We sell survey equipment from a catalogue to mapping firms, farms and university field groups.
They ask for a drone that takes off vertically and maps on a fixed wing, and we want a design that we can build ourselves.

1. We expect to sell 100 a year. Parts and labour should stay under 2,500 euros each, without battery and camera.
2. We are a plastics and light machining shop. We can't lay up composites, and this volume won't pay for injection moulds.
3. The aircraft with its battery weighs 4.0 kg. It lifts 1.5 kg of payload, camera included, so 5.5 kg at take-off.
4. It stands ready in our customers' vehicle racks, propellers turned fore and aft. A rack bay is 1,400 mm wide and 350 mm high.
5. It runs on our standard pack: 22 V, 16 Ah, 68 x 150 x 76 mm, 1.6 kg. One pack gives 45 minutes of mapping at 15 m/s or faster.
6. It carries our mapping camera: 150 g, body 46 x 44 x 26 mm, lens 27 mm across and 24 mm long. The camera looks within 15 degrees of straight down, both in hover and in cruise.
7. Customers hang their own payload under the belly, up to 140 mm deep. They fit it without tools, and change the battery without tools while it hangs there.
8. It works from -10 to +35 C, and stands in full sun between flights.
9. It survives a landing that puts its whole take-off weight sideways on one foot.
10. A person can cut every drive by hand, from outside the propellers' reach and without help from the flight computer.
11. A damaged wing, or a damaged rotor with what carries it, is changed in the field with hand tools.

**Design reasoning**

**What hover and cruise ask**

At 5.5 kg the aircraft weighs 54 N. Hover on three 20 inch propellers takes 18 N and 0.42 N m each at 4,000 rpm, and about 29 A in all. Using 85% of the pack, 13.6 Ah / 29 A gives 28 minutes. Forty-five minutes allows 18 A, so a wing must take part of the weight. I aim at 20 m/s, where the dynamic pressure is 245 Pa. On 0.14 m² and at a lift coefficient of 0.6, the wing carries about 20 N.

Smaller propellers cost current. Ideal hover power goes with one over the diameter, so 15 inch ones would need a third more.

**Three rotors that also pull it along**

A tail-sitter needs no tilting parts, but it turns through a right angle between hover and cruise, and the camera with it. Four lift rotors and a cruise propeller keep the body level, but each further motor, propeller and controller weighs 247 g. Two more add half a kilo to a 4.0 kg aircraft.

I choose three rotors and lean the whole aircraft up to 20 degrees forward to cruise. The wing stands at 20 degrees to the rotor plane, so at full lean it is level. About 4 degrees less lean gives it the angle that a lift coefficient of 0.6 asks. The body stands at 10.5 degrees, about halfway, so the camera looks 10.5 degrees ahead of vertical in hover and 9.5 behind it at full lean. In plan the wing lies behind the front discs and ahead of the tail disc, out of their downwash.

The front rotors are 960 mm apart. The tail propeller hangs under the boom, because above it the blades would sweep through the fin.

**Yaw from a leaning tail**

Three rotors leave one rotor's torque unbalanced. The tail rotor leans to cancel it: 0.42 N m / (18 N x 0.456 m) = 0.051, or 3 degrees of the 20 available each way.

With the rotor's shaft straight on the servo, 36 N at 133 mm would bend the servo's output with 4.8 N m. So an 8 mm stainless shaft runs in two 688 bearings 30 mm apart. The rear bearing takes 36 x 102.5 / 30 = 123 N, and the shaft there sees 62 MPa. An Oldham coupling passes only torque to the servo. I estimate 1.1 N m in cruise, pulsing to 2.2, and 0.9 more while slewing. The servo gives 1.5 rated and 5 at stall. The coupling's disc is PEEK, and a coiled spring pin keys the motor's cradle to the shaft without play.

One aluminium housing holds servo and bearings. Its spigot is bonded in a 25 x 23 mm carbon boom tube, which sees 36 N x 340 mm / 435 mm³ = 28 MPa at the rear frame.

**Arms and wings that come off**

Each front motor could pull 36 N and is held to 28, and I size the arms for 55. The spar is a 16 x 13 mm carbon tube with 45 degree plies, since it takes the rotor's twist too. Where it leaves its root fitting it sees 55 N x 407 mm / 227 mm³ = 99 MPa. An aluminium ferrule slides into a milled socket, where one bolt keys it and one screw clamps it.

If a gust puts the whole weight on the wings, each carries 27 N about 320 mm from the middle. Where the joiner leaves its sleeve, 31 mm out, that gives 7.8 N m, or 135 MPa in its 10 x 8 mm carbon tube. A 6 mm pin ahead of the joiner sets the incidence, and one screw locks each wing.

**Skins without lay-up**

Carbon laminate would be lightest, but the shop can't make it, buying it in would strain the 2,500 euros, and injection moulds are out. Formed ASA sheet needs only simple tools: 1.4 mm on the body, 0.8 on the arms, and 0.5 on the wings over poured foam. Bought carbon tubes carry the main loads. Body frames and side plates are routed from 2 mm phenolic laminate, and most of them tab into each other. Blocks and most ribs are printed in ASA, many the same either way up, so one piece serves both sides. The fin and tail cap are printed in resin.

ASA grows far more than carbon. Skins at 65 C, built at 20, grow 330 mm x 0.00009 x 45 = 1.3 mm along an arm. They are fast to the spar at the tip only, and leave 1.5 mm at the body. The wing skins are held at the root, and their foam and rib slide on the spar.

**Standing on three feet**

The legs are 12 x 10 mm carbon tubes. Their height comes from the tail propeller, which clears the ground by 34 mm at full lean and 26 at the stop. With 54 N sideways on a front foot, the tube sees at most 54 x 239 / 88 = 147 MPa at its socket. Keels in the printed front bracket lead that moment to screws 63 mm apart fore and aft.

Two 8 mm carbon rails run under the belly. Four slit collars with thumb screws hold the payload's hooks, under the middle of the three rotors.

**Power, leads and the off switch**

The pack lies on a tray under two straps, below a top hatch with one thumb screw. Its plug is the isolator. The power board feeds three 40 A speed controllers, each through its own transistor switch. Each controller sticks on an aluminium hatch in the outside air.

Arm leads unplug outside the body. Tail power runs under the battery tray, and the servo's lead runs through the boom tube. The tail motor's leads pass under the housing to a plug beneath the cap.

A latching button under the nose lies more than 200 mm outside the nearest disc. Let out, it clears a latch on the board, which cuts all three rotors and the servo.

**Order of building**

The boom is built aside, then bonded with the frames, tray and arm socket into the lower shell. Harness and lap strips follow, then the upper shell. The servo drops in under the fin and comes out the same way. Board, deck and camera go in through their hatches. Landing gear, wings, arms and tail rotor follow, then the propellers, once the motors' rotation is checked. Battery and top hatch come last.

**Check against the brief**

- Cost: not costed. Formed skins, printed blocks, bought tubes and shared pieces serve it, but parts and labour must be added up against the 2,500 euros before release.
- Shop limits: met, with no lay-up and no injection mould.
- Mass: missed. I estimate 4.45 kg without the camera; formed plastic is the price of no lay-up. At 5.5 kg it lifts about 1.05 kg, camera included. With the full 1.5 kg each rotor hovers at 19.5 N and about 0.45 N m, its full rating. Skins, frames and printed blocks must lose 0.45 kg; if they can't, would you take 1.05 kg of payload, or pay for bought-in carbon?
- Rack: met, at 343 mm high and 1,389 mm wide at 20 C. At 65 C each wing grows 600 mm x 0.00009 x 45 = 2.4 mm, which makes it 1,394. With each wing 5 mm longer it would pass 1,400 by 35 C.
- Mapping on a fixed wing: only in part. The wing carries about 20 of the 54 N and leaves most of the rest to the rotors. Would your customers take that? If not, the wing must grow in chord, since the rack limits its span, and the aircraft must lean further, since less rotor thrust must still overcome the drag.
- 45 minutes at 15 m/s: to be tested. Average current must stay under 18 A.
- Camera angle: met in calm air, 10.5 degrees at most.
- Payload depth: met, with about 160 mm under the collars. Payload and battery need no tools.
- Temperature: to be tested. Arm growth fits its gap, but the body's shells are glued to both ends of the carbon boom and can't grow freely. That holds back 313 mm x 0.00009 x 45 = 1.3 mm, and the stress in shells and glue is to be worked out. The pack must be tried in the cold.
- Landing on one foot: to be tested in the printed sockets.
- Cut-off: missed. The button lies outside all three discs, but the hand reaches in between the two front ones. If the button's lead breaks, the only way to switch off is the battery plug, which lies between them too. A tube must carry the button out ahead of the front discs, and a second stop contact needs its own lead, both checked at arming. The tube's hold in the thin nose, its stiffness against the rotors' shaking and the second contact's circuit are to be worked out. The model that follows has none of this, nor the lighter parts and the tail joint asked for here, and can't be released without them.
- Field repair: met for a wing, with one screw, and for a front arm, with two and a plug. Missed at the tail: the rotor comes off with its cradle, but the boom that carries it is glued in. Boom and shells must part together at a clamped joint behind the rear leg, with plugs in the leads; strength and weight are to be worked out.

Weak spots for the bench: I expect the two-blade front rotors to shake their pods from about 5,600 rpm. A limit of 5,500, like the tail's, would lie only 100 below that, so their speed controllers hold them to 5,000, which leaves 18 N x (5,000 / 4,000)² = 28 N each. The bench must show that the shaking starts well above 5,000, and flights in gusts that 28 N is enough. The tail drive may have such a band below hover speed, depending on the servo's stiffness; if so, the drive must be stiffened until the band lies above 5,500 rpm. The power board runs hot if all rotors stay at peak, so its copper must be sized for 68 A in all, and its switches for up to 27 A each. The tail blades pass only 14 mm behind the rear leg, and how far a hard landing bends it toward them has yet to be calculated.

design.py (build123d, millimetres) builds the pieces and their assembly, and ends with product, the parts list, where each made piece names the folder of its shop programs. Its other words: bodies: what moves as one, the first standing still; joins: how the copies of a body hold; joints: a tree, each at 0 in the pose drawn; cables: drawn only; order: each copy with the way it comes from, and how far; show: about six seconds of the product at work; carries: the load of its use; yearly: how many are made in a year; spec: the ratings, loads, sizes and flows of such a product; drives: what moves each axis; tools: tool points with their payload; balances: it walks, flies, swims or balances. Part 1 of 4:

FILE: design.py
"""Winged tricopter for aerial mapping, standing on its feet: x toward the left wing, y aft, z up."""

import math
from bisect import bisect
from functools import cache

from build123d import *


LEFT, RIGHT = 1, -1
UPPER, LOWER = 1, -1
BOND, SEAM, CORE_BOND, STRIP_BOND = 0.15, 0.18, 0.2, 0.08  # glue lines: on a face, between two halves, round a block in a wing, under a seam strip
PRESS, LEAD_IN = 0.02, 0.5  # interference; chamfer at a bore's mouth
PAINT_FILM = 0.13  # filler and paint under a screw's head
M3_CLEAR, INSERT_D, INSERT_LENGTH = 3.4, 4, 4

# Body. Its own y runs from the nose along the seam, which is also the axis of the tail tilt.
NOSE = (0, -45, 288)
PITCH = 10.5  # nose up, on the ground
BODY_LENGTH = 664
SHELL_WALL = 1.4
LINING = -SHELL_WALL - BOND  # where frames and blocks meet the shell
DRAFT = 1.5
HULL = (  # y, half width, height, depth, fullness
    (0, 0, 0, 0, 2.1), (10, 13, 13, 16, 2.1), (40, 28, 29, 30, 2.2), (90, 43, 50, 44, 2.35), (150, 54, 68, 54, 2.45),
    (210, 58, 73, 53, 2.45), (270, 56, 68, 46, 2.5), (330, 49, 55, 38, 2.5), (365, 43, 46, 33, 2.45), (400, 37, 41, 28, 2.4),
    (450, 29, 36, 22, 2.3), (520, 21, 29, 19, 2.2), (590, 18, 22, 18, 2.1), (BODY_LENGTH, 17.3, 17.3, 17.3, 2))
FIN_OPENINGS = ((562, 613, 10.5, 2), (600, 636, 7.5, 3))  # from y, to y, half width, corner radius; the servo comes out here
HOOD = (300, 358, 45, 33, 8.5)  # the battery hatch is the top of the nose: y of its side and rear edges, half width at each, corner radius
HOOD_TONGUE, HOOD_LIFT = (349, 364, 15, 2), 5  # from y, to y, half width, thickness; degrees to lift the nose before it comes free
HOOD_POST, HOOD_SCREW_AT = (9, 21, -9, 0, 8), (14, -118)  # from y, to y, from x, to x, boss; y and angle round the body
CAMERA_HATCH = (52, 123.5, 25.5, 1.6)
HATCH_GAP, HATCH_CORNER, HATCH_SCREW_EDGE = 0.6, 0.4, 5.5
LUG, LUG_CROWN = (12, 18, 6), (0.4, 190)  # crown across, and its radius along
BELLY_VENTS, BELLY_VENT, BELLY_VENT_Y = (-8, 0, 8), (18, 3.4), 332
BUTTON_AT, BUTTON_THREAD, BUTTON_BEZEL, BUTTON_NUT = (36, -120), (8, 0.75, 12), (10, 1.5), (13, 4, 1)  # under the nose, clear of all three rotors
LAP, COAMING_Z, COAMING_LEAN, COAMING_DECK_END = 1.2, (-8, 4), 0.6, 290  # thickness of the strips behind the seam
SEAM_STRIP = (600, 10)  # to y, height

PLATE, TAB, TAB_PLAY, RELIEF = 2, 12, 0.2, 1.1
TAB_SLOT = (TAB + PLATE + 2 * TAB_PLAY, PLATE + TAB_PLAY)
NOSE_FRAME_Y, ARM_FRAME_Y, WING_FRAME_Y, REAR_FRAME_Y = 136, 163, 347, 403
LONGERON_X, LONGERON_TABS, LONGERON_TOP = 40.5, ((-14, 12), (3,)), (24, 300)  # z of its top under the hatch, and y where that rises
LONGERON_WINDOWS = (*[(y, 7, 28, 21, 6) for y in (192, 227, 262, 297)], (232, -19, 28, 12, 5), (268, -18, 28, 11, 5), (335, -4, 14, 18, 4))  # middle, size, radius
ARM_FRAME_CROWN = ((44.5, -1), (44.5, 30), (27, 55), (14, 64))  # x and z of its edge under the hatch
ARM_FRAME_WINDOWS = ((0, 25, 54, 34, 8), (29, -20, 11, 24, 5), (-29, -20, 11, 24, 5), (0, -36, 24, 16, 6))
WING_FRAME_TOP, WING_FRAME_WINDOWS = 32, ((0, -24, 26, 12, 5), (0, 24.5, 30, 7, 3))
REAR_FRAME_WINDOWS, NOSE_FRAME_WINDOW = ((0, 26.5, 22, 14, 6), (0, -33, 47, 40, 3), (0, -12, 14, 10, 1)), (0, -32.5, 20, 9, 4)
BOOM_TUBE, BOOM_TUBE_END, BOOM_TUBE_BOND = (25, 23), 561, 0.2  # carries the tail from the wing frame, and is the way for the servo's and the antenna's leads
WING_LUG_X, WING_LUG_TAB, WING_LUG_Z = 24, 4, (-6, 18, 30)

# Battery bay and avionics
BATTERY, BATTERY_AT, BATTERY_EDGE, BATTERY_OUTLET = (68, 150, 76), (0, 246.5, 8.5), 9, (288, 12)  # outlet: from y, length
BATTERY_PAD, BATTERY_PAD_Y, AUTOPILOT_PAD = (36, 110, 2), 236, (50, 36, 2)
WALL_Y, WALL_TABS, WALL_Z, WALL_WINDOWS = (169, 324), (-6, 12), (-16, 22), [(x, 3, 18, 24, 6) for x in (-24, 0, 24)]  # the pack lies between two walls
TRAY_Y, TRAY_TAPER, TRAY_WINDOWS = (164, 292), 262, [(0, 175, 36, 12, 5), *[(0, y, 28, 23, 8) for y in (212, 242, 272)]]
TRAY_Z = BATTERY_AT[2] - BATTERY[2] / 2 - BATTERY_PAD[2] - PLATE
STRAP_Y, STRAP_WIDTH, STRAP, STRAP_X, STRAP_SLOT = (213, 270), 20, 2, 23, (5, 25)
NOSE_PLATE, NOSE_PLATE_Z, GNSS_D, GNSS_HEIGHT, GNSS_Y = (25, 65), 1, 40, 12, 45  # the compass lies in the nose, away from the rotors' current
DECK, DECK_Y, DECK_SPACER, DECK_NOTCH, DECK_FRONT_SCREWS = (52, 77), 94.5, 17, (32, 28), [(x, 60.5) for x in (21.5, -21.5)]
DECK_Z = NOSE_PLATE_Z + DECK_SPACER
DECK_SLOTS, DECK_SLOT = (-12, 0, 12), (30, 6)
AUTOPILOT, AUTOPILOT_Y = (54, 39, 16), 106.3
XT90, XT90_SOCKET, XT90_PLUG, XT90_NOSE, XT90_PINS = (21, 10.5), 18, 20, 9, (10.9, 4.5, 2.6)  # the XT90's housing; pitch and diameter of its pins, and their length through the board
XT90_PLAY = 0.3  # of a pin in its plated hole
BOARD, BOARD_CUT, BOARD_Z, BOARD_THICK, BOARD_SPACER = (80, 56), (24, 20), 33, 1.6, (5.5, 10)  # its upper corners are cut off under the hatch
BOARD_Y = ARM_FRAME_Y - PLATE / 2 - BOARD_SPACER[1]
BOARD_HOLES = [(hand * u, v) for u, v in ((20, 18), (35.5, -23.5)) for hand in (LEFT, RIGHT)]
BOARD_PORTS = {"battery": (0, 21.5), "left arm": (27.5, -19.5), "right arm": (-27.5, -19.5), "tail": (0, -19.5), "tail throttle": (-11, -11.5), "servo": (35.5, -11),
               "autopilot": (-27, 4), "camera": (-35.3, -1), "stop": (-35.3, -15.3)}
XT90_Z = BOARD_Z + BOARD_PORTS["battery"][1]
RADIO, RADIO_AT = (24, 42, 9), (25, 7)  # on the wing frame, behind the battery
RECEIVER, RECEIVER_AT = (16, 28, 8), (-25, 7)

# Speed controllers: each sticks on an aluminium hatch that lies in the outside air
ESC, SPREADER, SPREADER_GAP, SPREADER_SCREW_X = (25, 60, 9), (34, 84, 1), 1, 13.5  # air leaves, and water drains, by the gap
TAIL_ESC_Y, TAIL_ESC_RECESS, ESC_CRADLE, ESC_CRADLE_WAY = 392, 0.8, (46, 86, 7), 19
HEAT_SINK, HEAT_SINK_FINS = (25, 60, 10), (6, 1, 1.5)  # count, thickness, base
FEED, PHASE, TAIL_FEED, PACK_LEAD = 6.5, 3, 3.5, 5.5  # over the insulation: a twisted 14 AWG pair with its signal, and one lead of 16, 14 and 10 AWG
BULLET, BULLET_SLEEVE, BULLET_PITCH, TAIL_ESC_SHIFT = (3.5, 6.5), (5, 10), 6, 5  # the standard 3.5 mm bullet plug; the tail's controller sits forward, so its plugs pass the opening

# Camera
CAMERA_Y, CAMERA_BODY, CAMERA_FLANGE, LENS = 89, (46, 44, 26), (38, 2.5), (27, 24)
CAMERA_SCREW_CIRCLE, CAMERA_PLATE, CAMERA_PLATE_Z, CAMERA_CORNER = 33, (48, 46), -14, 7
DAMPER_SQUARE, DAMPER_HEIGHT, DAMPER_NECK, DAMPER_HEAD, DAMPER_BALL = 34, 10, 5.5, (7.5, 1.5), 10
LENS_HOOD = (30, 33)

# Wing and arm skins
ARM_WALL, WING_WALL = 0.8, 0.5
SKIN_LAND = 0.4  # what a skin keeps of its wall at the trailing edge
SKIN_HOLE = 4.5  # a pod's bolts bear in the tip block and pass the formed skins freely
WING_ROOT_GAP, ARM_ROOT_GAP = 0.5, 1.5  # an arm's skins are fast to its spar at the tip only, and grow inward when warm
WING_AT, WING_INCIDENCE, WING_DIHEDRAL = (0, 379, 14), 20, 2.2
WING = (  # x, leading edge, trailing edge, height, depth
    (20, -84, 80, 13.5, 7.5), (100, -63, 86, 12.5, 7), (200, -33, 103, 11.5, 6), (350, 18, 130, 9.5, 5), (500, 73, 157, 7, 4),
    (620, 118, 180, 5, 3), (675, 139, 191, 4, 2.4), (689, 145, 194, 3.2, 2), (695, 150, 195, 1, 1))
JOINER_AT, JOINER_D, JOINER_BORE, JOINER_LENGTH, JOINER_SLEEVE = (380, 20), 10, 8, 220, (12, 10.2, 62)
WING_PIN_AT, WING_PIN_D, WING_PIN_NOSE, WING_PIN_HOLE = (330, 26), 6, 7, 3.2  # nose: its length beyond the cross hole
WING_LOCK_X, WING_LOCK_Z, HEAD_SEAT = 60, (-5.2, 9.6), 6.2  # a screw through root and pin: z of its seat and of its insert's mouth
WING_SPAR_AT, WING_SWEEP, WING_SPAR_DROOP = (54, -29, 2.9), 16.5, 0.15
WING_SPAR = (8, 6, 400)
WING_ROOT, WING_SPAR_SEAT, POUR_HOLE = (50, 53, 114), 56, (26, 2, 7)  # inner face, outer face of its rib, end of its bosses; y, z and diameter
WING_ROOT_WINDOW = ((62, -20), (100, -8.5), (62, -8))  # between spar and joiner
WING_RIB_AT, WING_RIB_SHARE, WING_RIB_WINDOW = 380, 0.84, (18, -0.3, 18, 4.6, 2.2)  # along the spar, which slides in it
WING_CORE_END, WING_CORE_SHARE, SPAR_END_PLAY = 675, 0.92, 2
ARM_AT, ARM_INCIDENCE, ARM_DIHEDRAL = (0, 144, -12), 21, 1.8
ARM = (
    (34, -54, 138, 14, 14), (60, -56, 119, 13.5, 13.5), (100, -60, 90, 13, 13), (150, -65, 61, 12, 12), (230, -76, 25, 11, 11),
    (310, -90, -13, 10, 10), (385, -106, -55, 9.3, 9.3), (412, -112, -68, 9.2, 9.2))
ARM_ROOT_X = 43
ARM_SWEEP, ARM_SPAR, ARM_SPAR_SPAN = 13, (16, 13), (60, 384)  # the spar takes the rotor's twist as well as its lift
FERRULE_D, FERRULE_FIT, FERRULE_SPAN, FERRULE_BORE, FERRULE_CUP = 16, 0.04, (7, 86), (12, 57), (18.5, 56)  # bore and cup: diameter, and where along the spar it ends or starts
ARM_BOLT_AT, ARM_BOLT_HOLE = 16, 3.1  # a bolt through socket and ferrule keys the arm and keeps it in
SPIGOT_D, SPIGOT_PLUG, SPIGOT_LENGTH, SPIGOT_BORE, SPIGOT_PLAY, SPIGOT_BOLT_HOLE = 14, 24, 62, 11, 0.05, 3.2
ARM_PIN_AT, ARM_PIN_D, ARM_PIN_LENGTH, ARM_PIN_SLOT = (26.5, 62), 3, 30, 1.2  # along and behind the spar; its play fore and aft in the rib
PIN_BLOCK, ARM_PIN_HOLE = 16, 3.7  # the pin stands askew in the longeron
ARM_ROOT_RIB, ARM_ROOT_POCKETS = (61, 67), ((-38, 18, 14), (20, 44, 17), (68, 28, 6.4))
ARM_RIBS, ARM_RIB = {"Inner arm rib": 196, "Outer arm rib": 274}, 6  # along the spar; thickness
RIB_SCREWS, RIB_PILOT = {"Inner arm rib": (-18, 9), "Outer arm rib": (-14, 11)}, (1.7, 7.5)  # behind the spar; diameter and depth
ESC_OFFSET, ESC_FLOOR, ESC_TILT, RIB_WINDOW = 24, -10, 5, (20, 12.5, 2)
INNER_RIB_WINDOW = (51, 0, 18, 6.4, 3)
NOSE_STRIP_SHARE, NOSE_STRIP_SWEEP, NOSE_STRIP_BACK, NOSE_STRIP_LAND, RIB_NOSE_CUT = 0.3, 9.2, -34.4, 0.6, 4  # a strip with a flat back laps the leading edge's seam
TIP_BLOCK_START, LEAD_OFFSET, LEAD_WAY = 381, 11.2, 8.5  # the way passes one bullet plug beside the other two leads
TIP_BLOCK_NOTCH = (417, 8)  # from along the spar, width: the wall over the spigot ends before it gets under two beads
ARM_LEAD_HOLE, OVAL_GROMMET = (130, -21, 29, 36, 11), 1  # x, y, angle, length, width; wall
VENT_AT, VENT_SWEEP, VENT_LENGTH = (227, -61), 11, 67
VENT_SLOTS, VENT_PITCH, VENT_SLOT, VENT_LINES = 12, 6, (7, 1.6), (12, 20)
SOCKET_REACH, SOCKET_HALF, SOCKET_Z, SOCKET_PAD, SOCKET_CORNER = 43, 10, (-22, 1), 20.5, 4.5
SOCKET_NOTCH, SOCKET_LUG, SOCKET_LUG_R = ((6, -2), (6, 6.5), (11.5, 11)), (16, 129), 4.6  # a notch between its pads; lugs that are tied down to the leg bracket
SOCKET_EAR, SOCKET_PINCH, SOCKET_PINCH_HOLE = 13.8, (36, 10.4), 3.2  # each mouth is slit, and a screw draws it onto the ferrule: front face, and the screw along and ahead of the spar
SOCKET_SLIT, SLIT_SAW = (33, 18.5, 1), 25  # where the saw's middle stops, along and ahead of the spar; width
SOCKET_STEP = (24, 2)  # its underside rises with the bores: from x, height
SOCKET_SCREWS, SOCKET_THREAD = [(x, z) for x in (16, -16) for z in (-5, -16)], 8
PLUG_AT, PLUG_X, PLUG_HALF = (99, -28), (26, 64, 76), (13.5, 9.5)
ARM_SOCKET_BODY, ARM_PLUG_LENGTH, ARM_PLUG_NOSE, PLUG_SEAT_X, PLUG_WAY = (15, 8, 12), 12, 7, 57, 12.5  # an XT30 plug passes the way
PLUG_RIBS, PLUG_EYE, PLUG_WALL = (52, 56, 60, 64, 68), (62, 92, -40, 9, 4), 2

# Fin
FIN = (  # z, leading edge, trailing edge, half thickness
    (8, 524, 656, 17), (20, 536, 657, 15), (27, 551, 658, 13.5), (34, 561, 659, 12.5), (45, 568, 661, 11.5), (60, 577, 661, 10.5),
    (75, 586, 658, 9), (85, 593, 653, 7), (90, 600, 650, 4.5), (92, 609, 646, 1.5))
FIN_WALL, FIN_SKIRT = 1.2, 12.5  # the skirt ends before it thins to a feather
FIN_STEP = (653, 45)  # y and z of the step in the trailing edge
FIN_SCREWS, FIN_SCREW_Z, FIN_SCREW_SEAT = ((LEFT, 616), (RIGHT, 622)), 25.5, 7
ANTENNA, ANTENNA_AT = (5, 48), (624, 30)

# Rotors
ROTOR_X, ROTOR_Y, ROTOR_Z = 480, 2, 314  # front motor seats
TAIL_Y, TAIL_DROP = 743, 13.5  # where the tail rotor's axis crosses the tilt axis, and the motor seat below that
LEFT_AZIMUTH, RIGHT_AZIMUTH, TAIL_AZIMUTH = 74.5, 99, 74
PROP_RADIUS, PROP_PITCH, HUB = 254, 165, (60, 16, 6)
BLADE = (  # r, leading edge, trailing edge, thickness
    (26, 7.2, -7.2, 5), (34, 8, -8.5, 5), (52, 12.5, -17, 4.5), (76, 16, -23, 4), (110, 16, -22, 3.2), (160, 13.5, -17.5, 2.4),
    (210, 9.5, -11.5, 1.6), (240, 5.5, -6.5, 1.1), (PROP_RADIUS, 1.5, -2, 0.6))
DRIVE_PIN, DRIVE_PIN_SPAN = (3, 2.5), 18
MOTOR_D, MOTOR_HEIGHT, MOTOR_BASE, MOTOR_SCREW_CIRCLE, MOTOR_THREAD = 68, 19, (65, 3), 32, 5.5
MOTOR_RING = (4, 13.5, 1.6)  # from z, to z, wall
MOTOR_BEARING, MOTOR_BEARING_Z, MOTOR_TUBE = (6, 13, 5), (2.5, 10), 17
STATOR_D, STATOR_YOKE, STATOR_Z, TEETH, MAGNETS = 60, (40, 45), (6, 12.5), 24, 28
MOTOR_PLATE, MOTOR_PLATE_HOLE, MOTOR_PLATE_WINDOWS = (58, 2), 20, (19.5, 13)  # windows: radius at which they lie, diameter

# Motor pods
POD_START, POD_WALL, POD_PLAY = 383, 1.6, 0.3
POD_NECK = ((440, 3, 0.2, 20.5, 11, 9), (464, 2.5, 1.2, 21.5, 10, 18), (484, 4, 2.4, 20, 6.5, 19), (499, 4, 2.6, 10, 2.6, 19))  # x, middle behind and above the spar, half chord, half height, twist
POD_BOWL = ((29.5, -2), (29.5, -4.5), (25, -8.5), (18, -11))  # r and z from the motor seat
POD_BOLT_AT, POD_BOLTS, POD_BOSS = 413, {LEFT: (0,), RIGHT: (0, 18)}, (8, 12)  # along and behind the spar; boss diameter and height
POD_SCREW_SEAT, POD_LEAD_SLOT, POD_LEAD_RISE = -6, (449, 475), 17.5
MOTOR_SLEEVE = (5, 3.2, 4)  # takes a motor screw's preload past the plastic

# Tail tilt
TILT_RANGE, TILT_STOP = 20, 22  # on its feet the tail propeller clears the ground by 34 and 26
SERVO, SERVO_END, SERVO_FACE, SERVO_CORNERS = (20, 36, 40), 10, 610, (1.5, 3)  # the standard 40 x 20 case; from the shaft to its lower end; y of its top; radii below and above
SERVO_SCREWS, SERVO_THREAD, SERVO_ACCESS, SERVO_JOURNAL = [(x, y) for x in (7, -7) for y in (580, 598)], 5, 4.5, (7, 6)  # tapped in its lower end, and reached through the belly
SERVO_SLIDE = 8  # it drops in this far ahead of its place
SPLINE, SPLINE_ROOT, SPLINE_TEETH, SPLINE_PLAY = (6, 4), 5.4, 25, 0.02  # the standard 25T servo spline
TILT_BEARING, TILT_INNER_RING, TILT_BEARING_Y = (8, 16, 5), 10.6, (638, 668)  # 688; y of their front faces
CIRCLIP, CIRCLIP_GROOVE, END_PLAY = (1, 1.9, 40), (16.8, 1.1), 0.1  # DIN 472 for a 16 bore: thickness, width, degrees of its gap
HOUSING_SPIGOT, HOUSING_BORE, HOUSING_BODY, HOUSING_D, HOUSING_FLANGE, HOUSING_SHOULDER = 24, 19.5, 30, 20, 31.4, 14
HOUSING_STEPS, HOUSING_FLATS = (641, 656, 663.5, 676), 12  # y where body, waist, flange and nose end; both sides and the underside, below which the phase leads pass
CHANNEL, CHANNEL_Y, CHANNEL_CORNER = 20.2, (563.5, 636.5), 3.5  # holds servo and coupling
BOOM_SCREW_ANGLES, HOUSING_TAP_FLOOR = (-20, 150, -150), (11.2, 9.8)  # radii at which thread and drill end
BRACKET_Y, BRACKET_BRIDGE, BRACKET_CHEEK, SPINE, SPINE_TOP = (601, 628), (613, 623.5, 10.5), (-5, 9), 8, 29  # bridge: from y, to y, underside; cheek: from z, to z
SHAFT_D, SHAFT_BORE, SHAFT_SPAN, SHAFT_CROSS_HOLE, COLLAR = 7.98, 5, (628, 755), 2.7, (10, 2.5)
OLDHAM_D, OLDHAM_DISC, TONGUE, OLDHAM_PLAY = 19, 6.5, (5, 2.5), 0.1  # the standard size 19 Oldham disc; a tongue's width and height
COUPLING_D, COUPLING_START, COUPLING_WEB, COUPLING_LEAD_IN, CHIP_HOLE, SPLINE_DEPTH = 14, 610.5, 2.1, 0.3, 3.2, 4
PINCH_RING, PINCH_SLIT, PINCH_CUT, PINCH_X, PINCH_SEAT, PINCH_CORNER = 4.4, 1.5, 1, 4.5, (1.7, 3), 0.8  # a slit ring that one screw draws onto the spline
HUB_FLANGE, HUB_NECK, HUB_SCREW_Y, HUB_SCREW_SEAT, HUB_SCREW_HOLE = 3, (16, 8), 632, 6.5, 3.1  # a screw through the shaft keys the hub and draws its two jaws shut
STOP_LUG = (5, 9.5)  # heights above the axis between which it meets the channel's walls
TAIL_PLUG, TAIL_PLUG_Y, TAIL_PLUG_LENGTHS, LEAD_TIE = (14, 6), 689, (12, 8, 5), (2.5, 0.8)  # MR30: socket, plug, and its nose
CRADLE_PLATE, CRADLE_HUB, CRADLE_NOTCH = (41, 3), (16, -12, 15, 21), (7, -16)  # hub: width, from y, to y, height
CRADLE_PIN, CRADLE_PIN_BORE, CRADLE_PIN_CHAMFER = (3, 16), 1.9, 0.3  # an ISO 8750 coiled spring pin keys the cradle to the shaft without play
CAP_D, CAP_HEIGHT, CAP_WALL, CAP_GAP, CAP_SLOT = 50, 23, 1.3, 1, 21  # its neck is open below, so it lifts off over shaft and plug
CAP_SCREWS, CAP_SCREW_SEAT, KEY_HOLE = ((LEFT, 737), (RIGHT, 750)), 12, 2.4
NECK = ((BODY_LENGTH + CAP_GAP, 17.3, 17.3, 17.3), (685, 16.7, 15, 18), (705, 16.3, 11, 18.5), (722, 16, 8, 17.5), (736, 15, 7, 14))  # y, half width, height, depth
CAP_GROOVES, CAP_GROOVE, NECK_VENT = (-10, -5, 5, 10), (30, 1.6, 0.5), ((12.5, 711.5, 4.6), 2.5)
BOOM_SCREW_Y, BRACKET_SCREWS_AT = 659, ((605, 20), (624, 13))  # y and angle round the boom

# Landing gear
LEG_D, LEG_BORE, LEG_PLAY = 12, 10, 0.2
FRONT_HIP, FRONT_FOOT = (39, 94, 206), (182, 0, 6)  # the left leg's top, and the middle of its foot's tip
REAR_HIP, REAR_FOOT = (0, 396, 178), (0, 439, 6)
FOOT_D, FOOT_TIP, FOOT_RIM, FOOT_HEIGHT, FOOT_FLOOR, FOOT_BORE = 30, 6, (15, 17), 20, 5, 11.7
LEG_SOCKET_D, LEG_SOCKET_LENGTH, COLLAR_LENGTH = 17, 24, 22
SADDLE = 3
FRONT_SADDLE, SADDLE_NOTCH, FRONT_LEG_SEAT = (124, 199, 38), (170, 24), -55  # from y, to y, half width; from y, half width
LEG_BEAM, LEG_SOCKET_ROOT = (139, 168, -59), 24  # from y, to y, underside
KEEL, KEEL_EDGE = 7, ((124, -11), (140, 12), (153, 22), (186, -2), (192, -4))  # thickness; y and depth below the hip, in the leg's plane
LEG_BOSS, LEG_BLOCK_HALF, LEG_BLOCK_FOOT, BEARER, BEARER_END, BEARER_WEB, BEARER_WAY = 11, 24, 4, (185, 199), 21, 6, (16, 19)
REAR_SADDLE, REAR_LEG_SCREWS, REAR_LEG_SEAT = (436, 476, 21), [(x, y) for x in (16, -16) for y in (441, 471)], -26.5
REAR_SOCKET, REAR_SOCKET_WEB = (26, 18, 30), 8.4  # diameters at root and mouth, length; webs from the root to the screws
REAR_BLOCK_TOP, REAR_BLOCK_WAIST, REAR_BLOCK_WAY = -6, (446, 466, 14), (9, 5.5, 1.6)  # way for the phase leads: half width in front and behind, floor
RAIL_X, RAIL_AT, RAIL_SLOPE, RAIL = 28, (66, 185), 3.5, (8, 6, 227)
RAIL_EYE, RAIL_EYE_AT, RAIL_CAP, RAIL_STOP = (14, 18), 16, (10, 7.7, 8), (10, 3, 12)  # sizes and place along the rail; stop: head, and length of its stem
SLIDER, SLIDER_AT, SLIDER_SLIT, SLIDER_EAR = (12, 22), (203, 127), 1, (8, 6.6)  # ear: width, and its screw below the rail
BRACE_WEB, BRACE_BAR, PAYLOAD_AT = (12, 14), (5, 8), 165  # thickness and height; the payload hangs under the middle of the three rotors


# Fasteners: standard, thread, length. Those that go into metal have a nylon locking patch
SCREWS = {
    "Socket screw": ("ISO7380", 3, 8), "Board screw": ("ISO7380", 3, 6), "Deck screw": ("ISO7380", 3, 25), "Arm bolt": ("ISO7380", 3, 25),
    "Hatch screw": ("ISO7380", 3, 6), "Camera screw": ("ISO4762", 2, 6), "Front leg screw": ("ISO4762", 3, 40), "Keel screw": ("ISO4762", 3, 16),
    "Rear leg screw": ("ISO7380", 3, 20), "Lock screw": ("ISO7380", 3, 14), "Pod bolt": ("ISO7380", 3, 30), "Front motor screw": ("ISO7380", 3, 12),
    "Tail motor screw": ("ISO7380", 3, 8), "Propeller screw": ("ISO7380", 4, 14), "Boom screw": ("ISO7045", 2, 5), "Cradle screw": ("ISO4026", 3, 4),
    "Servo screw": ("ISO4762", 2, 6), "Pinch screw": ("ISO4762", 2, 8), "Fin screw": ("TAPPING", 2.2, 9.5), "Rib screw": ("TAPPING", 2.2, 6.5),
    "Arm pinch screw": ("ISO7380", 3, 20), "Hub screw": ("ISO7380", 3, 14),
    "Spreader screw": ("TAPPING", 2.2, 6.5), "Bracket screw": ("TAPPING", 2.2, 6.5), "Cap screw": ("ISO4762", 2.5, 20), "Thumb screw": ("knurled thumb screw", 3, 12)}
POD_WASHER, PROP_WASHER, WIDE_WASHER, SPACER_TUBE, TAPPING_CLEAR = (7, 3.2, 0.5), (9, 4.4, 1.8), (9, 3.2, 0.8), (6, 3.2), 2.4
BODY = Pos(NOSE) * Rot(-PITCH, 0, 0)
TAIL_SEAT = Pos(0, TAIL_Y, 0) * Rot(PITCH, 0, 0) * Pos(0, 0, -TAIL_DROP)  # in the body; level on the ground
WING_PLANE = Pos(WING_AT) * Rot(PITCH - WING_INCIDENCE, 0, 0) * Rot(0, -WING_DIHEDRAL, 0)  # left chord planes, in the body
ARM_PLANE = Pos(ARM_AT) * Rot(PITCH - ARM_INCIDENCE, 0, 0) * Rot(0, -ARM_DIHEDRAL, 0)
WING_SPAR_LINE = Pos(WING_SPAR_AT) * Rot(0, 0, WING_SWEEP) * Rot(0, WING_SPAR_DROOP, 0)  # x along the spar, in the chord plane
ARM_SPAR_LINE = Rot(0, 0, -ARM_SWEEP)
MOTOR_SEAT = Pos(ROTOR_X, ROTOR_Y, ROTOR_Z)
RAIL_LINE = Pos(RAIL_X, *RAIL_AT) * Rot(-RAIL_SLOPE, 0, 0)
ALONG_X, ALONG_Y, FORWARD, FLIP = Rot(0, 90, 0), Rot(-90, 0, 0), Rot(90, 0, 0), Rot(180, 0, 0)  # where a piece's z points
ON_EDGE = Plane.YZ.location
BELOW, ABOVE = (Align.CENTER, Align.CENTER, Align.MAX), (Align.CENTER, Align.CENTER, Align.MIN)


def point(place, *at):
    return (place * Pos(*at)).position


def way(place, *along):
    return (point(place, *along) - place.position).normalized()


def handed(at, hand=RIGHT):
    at = Vector(at)
    return Vector(hand * at.X, at.Y, at.Z)


def other(place):
    """The like place on the right side."""
    return Plane(handed(place.position), x_dir=-handed(way(place, 1, 0, 0)), z_dir=handed(way(place, 0, 0, 1))).location


def sided(place, hand):
    return place if hand == LEFT else other(place)


def both(place):
    return [place, other(place)]


def twins(place):
    """Left and right places of a piece that is the same either way up."""
    return [place, other(place) * Rot(0, 180, 0)]


def leg_line(hip, foot):
    """At the hip, z toward the foot."""
    along = (Vector(foot) - Vector(hip)).normalized()
    return Plane(hip, x_dir=Vector(0, 1, 0).cross(along), z_dir=along).location


def leg_length(hip, foot):
    return round((Vector(foot) - Vector(hip)).length - FOOT_FLOOR, 1)


FRONT_LEG, REAR_LEG = leg_line(FRONT_HIP, FRONT_FOOT), leg_line(REAR_HIP, REAR_FOOT)
MOTOR_IN_ARM = (BODY * ARM_PLANE).inverse() * MOTOR_SEAT
MOTOR_SCREWS = [Rot(0, 0, 45 + 90 * k) * Pos(MOTOR_SCREW_CIRCLE / 2, 0, 0) for k in range(4)]
WING_LOCK = Pos(point(WING_PLANE.inverse(), WING_LOCK_X, *WING_PIN_AT))
ESC_AT = sum(ARM_RIBS.values()) / 2
ARM_SPREADER = Pos(ESC_AT, ESC_OFFSET, ESC_FLOOR) * Rot(ESC_TILT, 0, 0) * Rot(0, 0, 90)  # on the spar line; z points in from its outer face
SPREADER_SCREWS = [(u * SPREADER_SCREW_X, v * (SPREADER[1] - ARM_RIB) / 2) for v in (1, -1) for u in (1, -1)]


def faired(rows, s, stretch=float):
    """The row at s, on curves that pass through the given rows and never overshoot them."""
    keys = [stretch(r[0]) for r in rows]
    k = min(max(bisect(keys, stretch(s)) - 1, 0), len(rows) - 2)
    h = keys[k + 1] - keys[k]
    t, out = (stretch(s) - keys[k]) / h, []
    for c in range(1, len(rows[0])):
        before, rate, after = [(rows[i + 1][c] - rows[i][c]) / (keys[i + 1] - keys[i]) for i in (max(k - 1, 0), k, min(k + 1, len(rows) - 2))]
        p, q = [2 * a * rate / (a + rate) if a * rate > 0 else 0 for a in (before, after)]
        if 0 <= t <= 1:
            out.append((1 + 2 * t) * (1 - t) ** 2 * rows[k][c] + t * (1 - t) ** 2 * h * p + t * t * (3 - 2 * t) * rows[k + 1][c] + t * t * (t - 1) * h * q)
        else:
            out.append(rows[k][c] + rate * h * t)
    return out


def steps(first, last, count):
    return [first + (last - first) * k / count for k in range(count + 1)]


def solve(f, low, high):
    """Where the rising function f passes zero."""
    for _ in range(16):
        low, high = ((low + high) / 2, high) if f((low + high) / 2) < 0 else (low, (low + high) / 2)
    return low


def curve(points):
    return Edge.make_spline([Vector(p) for p in points], parameters=list(range(len(points))))


def ring(points):
    return Wire([Edge.make_spline([Vector(p) for p in points], periodic=True, parameters=list(range(len(points) + 1)))])


def closed(points, corners=()):
    """A curve through the points, and straight lines back through the corners."""
    return Wire([curve(points), *Wire.make_polygon([points[-1], *corners, points[0]], close=False).edges()])


def rounded(angle, fullness):
    """A point of the unit section: fullness 2 is a circle, more is squarer."""
    c, s = math.cos(angle), math.sin(angle)
    r = (abs(c) ** fullness + abs(s) ** fullness) ** (-1 / fullness)
    return r * c, r * s


def hull_skin(y, angle):
    """The body's outer face at y, in the direction angle from +x."""
    half, height, depth, fullness = faired(HULL, y, math.sqrt)
    c, s = rounded(angle, fullness)
    z = s * (height if s > 0 else depth)
    lean = math.tan(math.radians(DRAFT)) * abs(z)
    return Vector(c * (half - lean), y + lean * max(0, 1 - y / HULL[2][0]) ** 2, z)


def hull_normal(y, angle, d=0.001):
    return (hull_skin(y * (1 + d), angle) - hull_skin(y * (1 - d), angle)).cross(hull_skin(y, angle + d) - hull_skin(y, angle - d)).normalized()


def hull_point(y, angle, offset=0.0):
    return hull_skin(y, angle) + hull_normal(y, angle) * offset


def hull_ring(y, offset):
    """x and z of points round the body at y."""
    points = [hull_point(2 * y - hull_point(y, a, offset).Y, a, offset) for a in steps(-math.pi / 2, 1.5 * math.pi, 32)[:-1]]
    return [(p.X, p.Z) for p in points]


def hull_clearance(x, y, z):
    """How far a point lies outside the body."""
    half, height, depth, _ = faired(HULL, y, math.sqrt)
    angle = math.atan2(z / (height if z > 0 else depth), x / half)
    return (Vector(x, y, z) - hull_skin(y, angle)).dot(hull_normal(y, angle))


def hull_height(x, y, side, offset=0.0):
    return side * solve(lambda z: hull_clearance(x, y, side * z) - offset, 0, 80)


def hull_width(y, z, offset=0.0):
    return solve(lambda x: hull_clearance(x, y, z) - offset, 0, 60)


def on_hull(y, degrees):
    """A place on the body's outer face, z pointing out."""
    normal = hull_normal(y, math.radians(degrees))
    return Plane(hull_skin(y, math.radians(degrees)), x_dir=Vector(0, 1, 0).cross(normal), z_dir=normal).location


@cache
def hull(offset, start, end):
    """A length of the body as a solid."""
    return Solid.make_loft([ring([(x, y, z) for x, z in hull_ring(y, offset)]) for y in steps(start, end, min(max(3, round((end - start) / 20)), 7))])


def hull_stations(end, knee=10):
    """From the nose, where they lie close, to the end."""
    return [math.hypot(s, knee) - knee for s in steps(0.6, math.sqrt((end + knee) ** 2 - knee ** 2), 64)]


@cache
def whole_hull(offset, end):
    sections, stations = [], hull_stations(end)
    for y in stations:
        points = [hull_point(y, a, offset) for a in steps(-math.pi / 2, 1.5 * math.pi, 36)[:-1]]
        sections.append(ring([(p.X, points[0].Y if y in (stations[0], stations[-1]) else p.Y, p.Z) for p in points]))
    return Solid.make_loft(sections)


def thickness_form(u):
    """NACA four-digit thickness, 1 at its highest."""
    return 2.969 * math.sqrt(u) - 1.26 * u - 3.516 * u ** 2 + 2.843 * u ** 3 - 1.036 * u ** 4


def skin_wall(rows):
    return WING_WALL if rows is WING else ARM_WALL


def skin_point(rows, x, turn, side, offset=0.0):
    """The inner face of a skin, moved out by offset; turn runs from 0 at the leading edge to pi at the trailing edge."""
    (nose, tail, height, depth), wall = faired(rows, min(x, rows[-1][0])), skin_wall(rows)
    rise = (height if side == UPPER else depth) - wall

    def at(t):
        u = math.sin(t / 2) ** 2 if t < math.pi / 2 else 0.5 + (t - math.pi / 2) / math.pi
        return Vector(x, nose + wall + (tail - nose - wall) * u, math.copysign(1, t) * rise * thickness_form(u) - (wall - SKIN_LAND) * u ** 4)

    along = (at(turn + 0.02) - at(turn - 0.02)).normalized()
    p = at(turn) + Vector(0, -along.Z, along.Y) * offset
    return Vector(p.X, p.Y, side * p.Z)


@cache
def skin_half(rows, side, offset, skirt, past=0.0):
    """One side of a wing or arm as a solid, carried on across the chord plane by a drafted skirt."""
    sections, draft = [], math.tan(math.radians(2 * DRAFT))
    first, last = rows[0][0], rows[-1][0]
    stations = [last - (last - first) * (0.96 * t ** 2.2 + 0.04 * t) for t in steps(1, 0, 44)] if rows is WING else steps(first, last, 28)
    for x in (first - past, *stations[1:-1], last + past):
        arc = [skin_point(rows, x, t, side, offset) for t in steps(0, math.pi, 16)]
        corners = [Vector(x, arc[-1].Y + skirt, -side * skirt), Vector(x, arc[0].Y - draft * skirt, -side * skirt)]
        sections.append(closed(arc, corners))
    return Solid.make_loft(sections)


def foil_turns(share):
    """Side and turn of points round a section that is cut off at a share of its chord."""
    turns = steps(0, share * math.pi, 12)
    return [(LOWER, t) for t in turns[:0:-1]] + [(UPPER, t) for t in turns]


def foil_core(rows, start, end, offset=-CORE_BOND, share=0.86, count=3):
    """What fills a wing or arm from one x to another."""
    return Solid.make_loft([closed([skin_point(rows, x, t, side, offset) for side, t in foil_turns(share)]) for x in steps(start, end, count)])


def rib_outline(rows, spar, station, share):
    """The inside of a wing or arm, square to its spar."""
    back, points = spar.inverse(), []
    for side, turn in foil_turns(share):
        at = lambda x: point(back, skin_point(rows, x, turn, side, -BOND))
        p = at(solve(lambda x: at(x).X - station, rows[0][0], rows[-1][0]))
        points.append((p.Y, p.Z))
    return Face(closed(points))


def arm_height(x, y):
    """Of the left arm's outer face, above and below its chord plane."""
    at = lambda turn: skin_point(ARM, x, turn, UPPER, ARM_WALL)
    return at(solve(lambda turn: at(turn).Y - y, 0, math.pi)).Z


def on_arm(station, aft):
    """A place on top of the left arm, along and behind its spar; z points out."""
    height = lambda behind: arm_height(*tuple(point(ARM_SPAR_LINE, station, behind))[:2])
    return ARM_SPAR_LINE * Pos(station, aft, height(aft)) * Rot(math.degrees(math.atan(height(aft + 0.5) - height(aft - 0.5))), 0, 0)


def under_arm(x, y, angle):
    """A place on the left arm's underside, turned in plan; z points in."""
    ahead, behind, left, right = [Vector(u, v, -arm_height(u, v)) for turn in (0, 180, 90, 270) for u, v, _ in [point(Pos(x, y) * Rot(0, 0, angle + turn), 10, 0)]]
    return Plane((ahead + behind) / 2, x_dir=ahead - behind, z_dir=(ahead - behind).cross(left - right)).location


@cache
def root_line(rows, side):
    """Where a left skin ends at the body, seen square to its chord plane."""
    plane, least, gap = (WING_PLANE, 0, WING_ROOT_GAP) if rows is WING else (ARM_PLANE, ARM_ROOT_X, ARM_ROOT_GAP)
    line = []
    for turn in (0, *steps(0.45, 2.95, 12), math.pi):
        clear = lambda x: min(hull_clearance(*point(plane, skin_point(rows, x, turn, side, wall))) for wall in (0, skin_wall(rows)))
        x = max(least, solve(lambda x: clear(x) - gap, rows[0][0], 90))
        line.append((x, skin_point(rows, x, turn, side, skin_wall(rows)).Y))
    beyond = lambda end, inner: (1.5 * end[0] - 0.5 * inner[0], 1.5 * end[1] - 0.5 * inner[1])
    return [beyond(line[0], line[1]), *line, beyond(line[-1], line[-2])]


def fin_body(wall=0.0):
    sections, foot, top = [], FIN[0][0] - wall, FIN[-3 if wall else -1][0]
    for z in [top - (top - foot) * t ** 1.6 for t in steps(1, 0, 7 if wall else 16)]:
        nose, tail, half = faired(FIN, z)
        nose, tail, half = nose + (4 if z < FIN[3][0] else 2) * wall, tail - 8 * wall, half - 1.1 * wall
        sections.append(ring([(half * math.sin(a) * (1 + 0.22 * math.cos(a)) / 1.025, (nose + tail) / 2 - (tail - nose) / 2 * math.cos(a), z) for a in steps(-math.pi, math.pi, 20)[:-1]]))
    return Solid.make_loft(sections)


def neck_body(wall=0.0):
    sections = []
    for y in steps(NECK[0][0] - wall, NECK[-1][0], 6):
        half, height, depth = faired(NECK, y)
        sections.append(ring([((half - wall) * math.sin(a), y, (height - depth) / 2 - ((height + depth) / 2 - wall) * math.cos(a)) for a in steps(0, 2 * math.pi, 16)[:-1]]))
    return Solid.make_loft(sections)


def pod_body():
    """The left pod's neck, in the arm: a sleeve over the skins that turns to the rotor's plane and runs on under the bowl."""
    sections, rows, sweep = [], [], math.tan(math.radians(ARM_SWEEP))
    for x in steps(POD_START, ARM[-1][0], 2):
        nose, tail, height, _ = faired(ARM, x)
        nose, tail = nose - POD_WALL - 2 * POD_PLAY, tail + 2 * POD_WALL
        rows.append((x, (nose + tail) / 2 + x * sweep, 0, (tail - nose) / 2, height + POD_WALL + POD_PLAY, 0))
    for x in steps(POD_START, POD_NECK[-1][0], 10):
        aft, rise, chord, half, twist = faired((*rows, *POD_NECK), x)
        place, taper = Pos(x, aft - x * sweep, rise) * Rot(twist, 0, 0), 0.35 * (1 - twist / POD_NECK[-1][-1])
        sections.append(ring([point(place, 0, -chord * math.cos(a), half * math.sin(a) * (1 + taper * math.cos(a))) for a in steps(0, 2 * math.pi, 20)[:-1]]))
    return Solid.make_loft(sections)


def plug_body():
    sections = []
    for x in steps(PLUG_X[0], PLUG_X[2], 6):
        shrink = 1 - 0.25 * (max(0, x - PLUG_X[1] + 8) / (PLUG_X[2] - PLUG_X[1] + 8)) ** 2
        units = [rounded(a, 2.8) for a in steps(math.pi / 2, 2.5 * math.pi, 16)[:-1]]
        sections.append(ring([(x, PLUG_AT[0] + PLUG_HALF[0] * shrink * c, PLUG_AT[1] + PLUG_HALF[1] * shrink * s) for c, s in units]))
    return Solid.make_loft(sections)


def blade(turning):
    """One blade along +x; turning 1 is anticlockwise, seen from above."""
    sections, root = [], BLADE[0][0]
    for r in [root + (PROP_RADIUS - root) * (t - 0.1 * math.sin(2 * math.pi * t)) for t in steps(0, 1, 16)]:
        nose, tail, thick = faired(BLADE, r)
        twist = math.atan(PROP_PITCH / (2 * math.pi * r)) * min(1, ((r - root) / 40) ** 1.2)
        points = []
        for a in steps(-0.92 * math.pi, 0.92 * math.pi, 12):
            c, h = (nose + tail) / 2 + (nose - tail) / 2 * math.cos(a), thick / 2 * math.sin(a) * (1 + 0.3 * math.cos(a))
            points.append((r, turning * (c * math.cos(twist) - h * math.sin(twist)), c * math.sin(twist) + h * math.cos(twist)))
        sections.append(closed(points))
    return Solid.make_loft(sections)


def rod(place, d, start, end):
    """A cylinder along a place's z."""
    return Solid.make_cylinder(d / 2, end - start, Plane(place * Pos(0, 0, start)))


def turned(*profile):
    """A solid of revolution about z from points (r, z)."""
    with BuildPart() as piece:
        with BuildSketch(Plane.XZ):
            with BuildLine():
                Polyline(*profile, close=True)
            make_face()
        revolve(axis=Axis.Z)
    return piece.part


def bore(place, d, floor, mouth):
    """A hole along a place's z, with a lead-in at its mouth."""
    out = math.copysign(1, mouth - floor)
    return place * turned((0, floor), (d / 2, floor), (d / 2, mouth - out * LEAD_IN), (d / 2 + LEAD_IN + 1, mouth + out), (0, mouth + out))


def windows(rows):
    """Rounded openings from rows of middle, size and corner radius."""
    with BuildSketch() as openings:
        for u, v, wide, high, radius in rows:
            with Locations((u, v)):
                RectangleRounded(wide, high, radius)
    return openings.sketch


def opening(sizes):
    start, end, half, radius = sizes
    return windows([(0, (start + end) / 2, 2 * half, end - start, radius)])


def right_hand(left):
    with BuildPart() as piece:
        add(left)
        mirror(about=Plane.YZ, mode=Mode.REPLACE)
    return piece.part


def on_boom(y, degrees):
    """A place on the boom's outer face, z pointing away from its axis."""
    at = hull_skin(y, math.radians(degrees))
    return Pos(at) * Rot(0, math.degrees(math.atan2(at.X, at.Z)), 0)


HATCH_SCREWS = [on_hull(CAMERA_HATCH[0] + HATCH_SCREW_EDGE, -90) * Rot(0, 0, 180), on_hull(CAMERA_HATCH[1] - HATCH_SCREW_EDGE, -90)]
CAMERA_HATCH_HOLES = [(p, M3_CLEAR, -4, 1) for p in HATCH_SCREWS] + [(Pos(0, CAMERA_Y, 0) * FLIP, LENS_HOOD[0], 20, 50)]
BOOM_SCREWS = [on_boom(BOOM_SCREW_Y, a) for a in BOOM_SCREW_ANGLES]
BRACKET_SCREWS = [p for at in BRACKET_SCREWS_AT for p in both(on_boom(*at))]
RIB_SCREW_PLACES = {name: [on_arm(station, aft) for aft in RIB_SCREWS[name]] for name, station in ARM_RIBS.items()}
RIB_SCREW_HOLES = [(p, TAPPING_CLEAR, -2, 1) for places in RIB_SCREW_PLACES.values() for p in places]
BUTTON, HOOD_SCREW = on_hull(*BUTTON_AT), on_hull(*HOOD_SCREW_AT)
HOOD_INSERT = HOOD_SCREW * Pos(0, 0, PAINT_FILM - SCREWS["Thumb screw"][2]) * FLIP
TAIL_SPREADER = on_hull(TAIL_ESC_Y, -90) * Rot(0, 180, 0) * Pos(0, 0, TAIL_ESC_RECESS)

ARM_PIN = ARM_PLANE * ARM_SPAR_LINE * Pos(*ARM_PIN_AT, 0) * ALONG_X
ARM_SPAR_AXIS = ARM_PLANE * ARM_SPAR_LINE * ALONG_X
PLUG_HOLE = Pos(0, PLUG_AT[0], PLUG_AT[1] + 2) * ALONG_X
FRONT_SOCKET = BODY.inverse() * FRONT_LEG
KEEL_PLANE = Pos(FRONT_SOCKET.position.X, 0, FRONT_SOCKET.position.Z) * Rot(0, math.degrees(math.atan2(way(FRONT_SOCKET, 0, 0, 1).X, way(FRONT_SOCKET, 0, 0, 1).Z)), 0)
FRONT_LEG_SCREWS, KEEL_SCREWS = both(Pos(*SOCKET_LUG, FRONT_LEG_SEAT) * FLIP), both(KEEL_PLANE * Pos(0, *KEEL_EDGE[-1]))  # on their seats
KEEL_INSERTS = [p * Pos(0, 0, WIDE_WASHER[2] - SCREWS["Keel screw"][2]) * FLIP for p in KEEL_SCREWS]
SHELL_HOLES = {  # place, diameter, from and to along its z
    UPPER: [(p, d, 20, 52) for at, d in ((JOINER_AT, JOINER_D + 0.6), (WING_PIN_AT, WING_PIN_D + 0.2)) for p in both(Pos(0, *at) * ALONG_X)]
    + [(p, 2.2, -4, 1) for p in BOOM_SCREWS if p.position.Z > 0] + [(p, TAPPING_CLEAR, -4, 1) for p in BRACKET_SCREWS],
    LOWER: [(p, d, start, end) for at, d, start, end in ((ARM_SPAR_AXIS, FERRULE_D + 2, 36, 62), (ARM_PIN, ARM_PIN_D + 0.2, 8, 23), (PLUG_HOLE, PLUG_WAY, 24, 48)) for p in both(at)]
    + [(Pos(x, y, hull_height(x, y, LOWER)) * FLIP, d, -5, 3) for d, places in ((M3_CLEAR, REAR_LEG_SCREWS), (SERVO_ACCESS, SERVO_SCREWS)) for x, y in places]
    + [(p, M3_CLEAR, -11, 0) for p in FRONT_LEG_SCREWS + KEEL_SCREWS]
    + [(p, 2.2, -4, 1) for p in BOOM_SCREWS if p.position.Z < 0] + [(BUTTON, BUTTON_THREAD[0] + 0.2, -6, 1), (HOOD_SCREW, M3_CLEAR, -4, 1)]}


# Body


@cache
def bare_shell(side):
    with BuildPart() as shell:
        add(whole_hull(0, BODY_LENGTH))
        add(whole_hull(-SHELL_WALL, BODY_LENGTH + 4), mode=Mode.SUBTRACT)
        split(bisect_by=Plane.XY.offset(side * SEAM / 2), keep=Keep.TOP if side == UPPER else Keep.BOTTOM)
    return shell.part


def belly_openings():
    wide, long = [size + 2 * SPREADER_GAP for size in SPREADER[:2]]
    with BuildSketch() as cuts:
        add([opening(CAMERA_HATCH), windows([(0, TAIL_ESC_Y, wide, long, 2 + SPREADER_GAP)])])
        with Locations(*[(x, BELLY_VENT_Y) for x in BELLY_VENTS]):
            SlotOverall(*BELLY_VENT, rotation=90)
    return cuts.sketch


def hood_outline(gap=0.0, front=-10):
    """The battery hatch in plan; its rear part lies between the wings."""
    side, rear, wide, narrow, radius = HOOD
    half = [(2 * wide, front), (2 * wide, side), (wide, side), (narrow, rear)]
    with BuildSketch() as plan:
        Polygon(*half, *[(-x, y) for x, y in half[::-1]], align=None)
        fillet(plan.vertices(), radius)
        if gap:
            offset(amount=-gap)
    return plan.sketch


def fin_opening():
    with BuildSketch() as plan:
        add([opening(sizes) for sizes in FIN_OPENINGS])
    return plan.sketch


def make_upper_shell():
    with BuildPart() as shell:
        add(bare_shell(UPPER))
        extrude(hood_outline(), amount=80, mode=Mode.SUBTRACT)
        extrude(fin_opening(), amount=40, mode=Mode.SUBTRACT)
        add([rod(*hole) for hole in SHELL_HOLES[UPPER]], mode=Mode.SUBTRACT)
    return shell.part


def make_lower_shell():
    with BuildPart() as shell:
        add(bare_shell(LOWER))
        extrude(belly_openings(), amount=-60, mode=Mode.SUBTRACT)
        add([rod(*hole) for hole in SHELL_HOLES[LOWER]], mode=Mode.SUBTRACT)
    return shell.part


def make_battery_hatch():
    """Hooks under the upper shell and is held by one thumb screw; it uncovers battery, isolator, board, autopilot and arm bolts."""
    with BuildPart() as cover:
        add(bare_shell(UPPER))
        extrude(hood_outline(HATCH_GAP), amount=80, mode=Mode.INTERSECT)
    return cover.part


def make_hatch_tongue():
    front, rear, half, thick = HOOD_TONGUE
    with BuildPart() as tongue:
        extrude(opening((front, rear, half, 3)), amount=80)
        add(hull(LINING, front - 10, rear + 10), mode=Mode.INTERSECT)
        with BuildSketch(Plane.YZ):
            Polygon(*[(y, hull_height(half, y, UPPER, LINING) - thick) for y in (rear + 1, front - 1)], (front - 1, -1), (rear + 1, -1), align=None)
        extrude(amount=half + 1, both=True, mode=Mode.SUBTRACT)
    return tongue.part


def make_hatch_post():
    """Bonded in the battery hatch's nose; its foot seats in the lower shell and takes the thumb screw."""
    front, rear, right, left, boss = HOOD_POST
    with BuildPart() as post:
        with Locations(((right + left) / 2, (front + rear) / 2, 0)):
            Box(left - right, rear - front, 60)
        add(rod(HOOD_INSERT, boss, -SCREWS["Thumb screw"][2], 0))
        add(whole_hull(LINING, 2 * rear), mode=Mode.INTERSECT)
        add([rod(HOOD_SCREW, M3_CLEAR, -20, 0), rod(HOOD_INSERT, INSERT_D, -INSERT_LENGTH, 20)], mode=Mode.SUBTRACT)
    return post.part


def make_camera_hatch():
    start, end, half, _ = CAMERA_HATCH
    with BuildPart() as cover:
        add(bare_shell(LOWER))
        extrude(opening((start + HATCH_GAP, end - HATCH_GAP, half - HATCH_GAP, HATCH_CORNER)), amount=-60, mode=Mode.INTERSECT)
        add([rod(*hole) for hole in CAMERA_HATCH_HOLES], mode=Mode.SUBTRACT)
    return cover.part


def make_hatch_lug():
    """Bonded inside the shell at an opening's edge; the hatch lies on its other half."""
    (wide, long, high), (drop, radius) = LUG, LUG_CROWN
    with BuildPart() as lug:
        with BuildSketch(Plane.XZ.offset(HATCH_SCREW_EDGE)):
            with BuildLine():
                crown = ThreePointArc((-wide / 2, -drop), (0, 0), (wide / 2, -drop))
                Polyline(crown @ 1, (wide / 2, -high), (-wide / 2, -high), crown @ 0)
            make_face()
        extrude(amount=-long)
        add(rod(Pos(0, 0, -radius) * ALONG_X, 2 * radius, -wide, wide), mode=Mode.INTERSECT)
        Hole(INSERT_D / 2)
    return lug.part


def make_controller_cradle():
    """Bonded round the opening in the belly and to the rear leg's block; the tail controller's heat spreader is screwed to it."""
    wide, long, high = ESC_CRADLE
    with BuildPart() as cradle:
        extrude(opening((-long / 2, long, wide / 2, 2)), amount=high)
        add(TAIL_SPREADER.inverse() * hull(LINING, TAIL_ESC_Y - long / 2 - 10, REAR_SADDLE[0] - BOND), mode=Mode.INTERSECT)
        with BuildSketch(Plane.XY.offset(SPREADER[2])):
            RectangleRounded(*SPREADER[:2], 2)
        extrude(amount=high - SPREADER[2])
        extrude(Pos(0, 0, SPREADER[2]) * windows([(0, 0, SPREADER[0] + SPREADER_GAP, long + 1, 2)]), amount=-high, mode=Mode.SUBTRACT)
        extrude(windows([(0, 0, ESC[0] + 3, SPREADER[1] - 2 * ARM_RIB - 1, 2), (0, -long / 2, ESC_CRADLE_WAY, long / 2, 2)]), amount=high + 1, mode=Mode.SUBTRACT)
        with Locations((0, long / 2, high / 2)):
            Box(ESC_CRADLE_WAY, long / 2, high, align=ABOVE, mode=Mode.SUBTRACT)
        with Locations(*SPREADER_SCREWS):
            Hole(RIB_PILOT[0] / 2)
    return cradle.part


def seam_lap(start, end, section):
    """A strip inside the left seam; section gives its points (x, z) at y."""
    return Solid.make_loft([Wire.make_polygon([(x, y, z) for x, z in section(y)]) for y in steps(start, end, 18)])


@cache
def make_left_coaming():
    """Closes the cell between longeron and shell, carries the signal leads, seats the battery hatch, and laps the seam behind it."""
    (floor, top), inner = COAMING_Z, LONGERON_X + PLATE / 2
    start, end = ARM_FRAME_Y + PLATE / 2 + BOND, WING_FRAME_Y - PLATE / 2 - BOND

    def wall(y):
        outside = [(hull_width(y, z, LINING) - lean, z) for z, lean in ((floor, 0), (0, 0), (top, COAMING_LEAN))]
        return outside + [(x - LAP, z) for x, z in outside[::-1]]

    with BuildPart() as coaming:
        add(seam_lap(start, end, wall))
        with BuildSketch(Plane.XY.offset(floor)):
            edge = [(hull_width(y, floor, LINING) - LAP / 2, y) for y in steps(start, COAMING_DECK_END, 8)]
            Polygon(*edge, (inner, COAMING_DECK_END), (inner, start), align=None)
        extrude(amount=LAP)
    return coaming.part


def make_right_coaming():
    return right_hand(make_left_coaming())


def make_seam_strip():
    """Laps the boom's seam; the same either way up, so it fits both sides."""
    end, high = SEAM_STRIP

    def section(y):
        face = [(min(hull_width(y, side * z, -SHELL_WALL - STRIP_BOND) for side in (UPPER, LOWER)), z) for z in steps(-high / 2, high / 2, 4)]
        return face + [(x - LAP, z) for x, z in (face[-1], face[0])]

    with BuildPart() as strip:
        add(seam_lap(REAR_FRAME_Y + PLATE / 2 + BOND, end, section))
    return strip.part


def make_fin():
    with BuildPart() as fin:
        add(fin_body())
        add(fin_body(FIN_WALL), mode=Mode.SUBTRACT)
        for hand, y in FIN_SCREWS:
            axis = sided(Pos(0, y, FIN_SCREW_Z) * ALONG_X, hand)
            add(rod(axis, 7, SPINE / 2 + 0.1, 20).intersect(fin_body(FIN_WALL / 2)))
            add([rod(axis, 2.4, 0, 20), rod(axis, 4.6, FIN_SCREW_SEAT, 20)], mode=Mode.SUBTRACT)
        with Locations((0, FIN_STEP[0] + 10, FIN_STEP[1])):
            Box(20, 20, FIN_STEP[1], align=BELOW, mode=Mode.SUBTRACT)
        split(bisect_by=Plane.XY.offset(FIN_SKIRT))
        add(hull(BOND, FIN[0][1] - 10, BODY_LENGTH), mode=Mode.SUBTRACT)
    return fin.part


# Frames


def frame(y, openings, slots=(), holes=(), crown=(), boom=False):
    """A bulkhead to the shell's inside, cut back to its crown under the battery hatch; slots take the tabs of the plates that stand on it."""
    with BuildPart() as plate:
        with BuildSketch():
            add(Face(ring(hull_ring(y, LINING))))
            if crown:
                half = [(70, -70), (70, crown[0][1]), *crown]
                with BuildSketch(mode=Mode.INTERSECT) as edge:
                    Polygon(*half, *[(-x, z) for x, z in half[::-1]], align=None)
                    fillet(edge.vertices(), 3)
            add(windows(openings), mode=Mode.SUBTRACT)
            if boom:
                Circle((BOOM_TUBE[0] + BOOM_TUBE_BOND) / 2, mode=Mode.SUBTRACT)
            for x, z in slots:
                with Locations((x, z), (-x, z)):
                    SlotOverall(*TAB_SLOT, rotation=90, mode=Mode.SUBTRACT)
            for at in holes:
                with Locations(at):
                    Circle(M3_CLEAR / 2, mode=Mode.SUBTRACT)
        extrude(amount=PLATE / 2, both=True)
    return plate.part


BOARD_SCREWS = [(u, BOARD_Z + v) for u, v in BOARD_HOLES]


def make_nose_frame():
    """Ends under the arm socket; leads the front legs' moment from the belly into the body's sides."""
    return frame(NOSE_FRAME_Y - PLATE / 2, [(0, SOCKET_Z[0] + 60, 140, 120, 1), NOSE_FRAME_WINDOW])


def make_arm_frame():
    socket = (0, XT90_Z, XT90[0] + 0.6, XT90[1] + 0.6, 2)
    return frame(ARM_FRAME_Y - PLATE / 2, (*ARM_FRAME_WINDOWS, socket), [(LONGERON_X, z) for z in LONGERON_TABS[0]], SOCKET_SCREWS + BOARD_SCREWS, ARM_FRAME_CROWN)


def make_wing_frame():
    return frame(WING_FRAME_Y + PLATE / 2, (*WING_FRAME_WINDOWS, (0, WING_FRAME_TOP + 60, 140, 120, 1)), [(LONGERON_X, LONGERON_TABS[1][0]), (WING_LUG_X, WING_LUG_TAB)], boom=True)


def make_rear_frame():
    return frame(REAR_FRAME_Y + PLATE / 2, REAR_FRAME_WINDOWS, [(WING_LUG_X, WING_LUG_TAB)], boom=True)


def tabbed(outline, tabs, cuts):
    """A plate that stands between two others; tabs lists each one's place."""
    with BuildPart() as plate:
        with BuildSketch():
            add(outline)
            middle = outline.center().X
            for y, z in tabs:
                with Locations((y, z)):
                    Rectangle(PLATE, TAB)
                with Locations(*[(y + math.copysign(PLATE / 2, middle - y), z + s * (TAB / 2 + RELIEF)) for s in (1, -1)]):
                    Circle(RELIEF, mode=Mode.SUBTRACT)
            add(cuts, mode=Mode.SUBTRACT)
        extrude(amount=PLATE / 2, both=True)
    return plate.part


def make_longeron():
    """The arm's and the wing's pin pass through it and through the shell, and so place the chassis."""
    (low, knee), front, rear = LONGERON_TOP, ARM_FRAME_Y + PLATE / 2, WING_FRAME_Y - PLATE / 2
    top, bottom = [[(y, hull_height(LONGERON_X + PLATE / 2, y, side, LINING)) for y in steps(start, rear, 10)] for side, start in ((UPPER, WALL_Y[1]), (LOWER, front))]
    outline = Face(Wire([curve(bottom), Edge.make_line(bottom[-1], top[-1]), curve(top[::-1]), *Wire.make_polygon([top[0], (knee, low), (front, low), bottom[0]], close=False).edges()]))
    with BuildSketch() as cuts:
        add(windows(LONGERON_WINDOWS))
        with Locations(WING_PIN_AT):
            Circle(WING_PIN_D / 2 + 0.05)
        with Locations(tuple(point(ARM_PIN, 0, 0, (LONGERON_X - ARM_PIN.position.X) / way(ARM_PIN, 0, 0, 1).X))[1:]):
            Circle(ARM_PIN_HOLE / 2)
        with Locations(*[(y, z) for y in WALL_Y for z in WALL_TABS]):
            SlotOverall(*TAB_SLOT, rotation=90)
    return tabbed(outline, [(y, z) for y, tabs in zip((ARM_FRAME_Y, WING_FRAME_Y), LONGERON_TABS) for z in tabs], cuts.sketch)
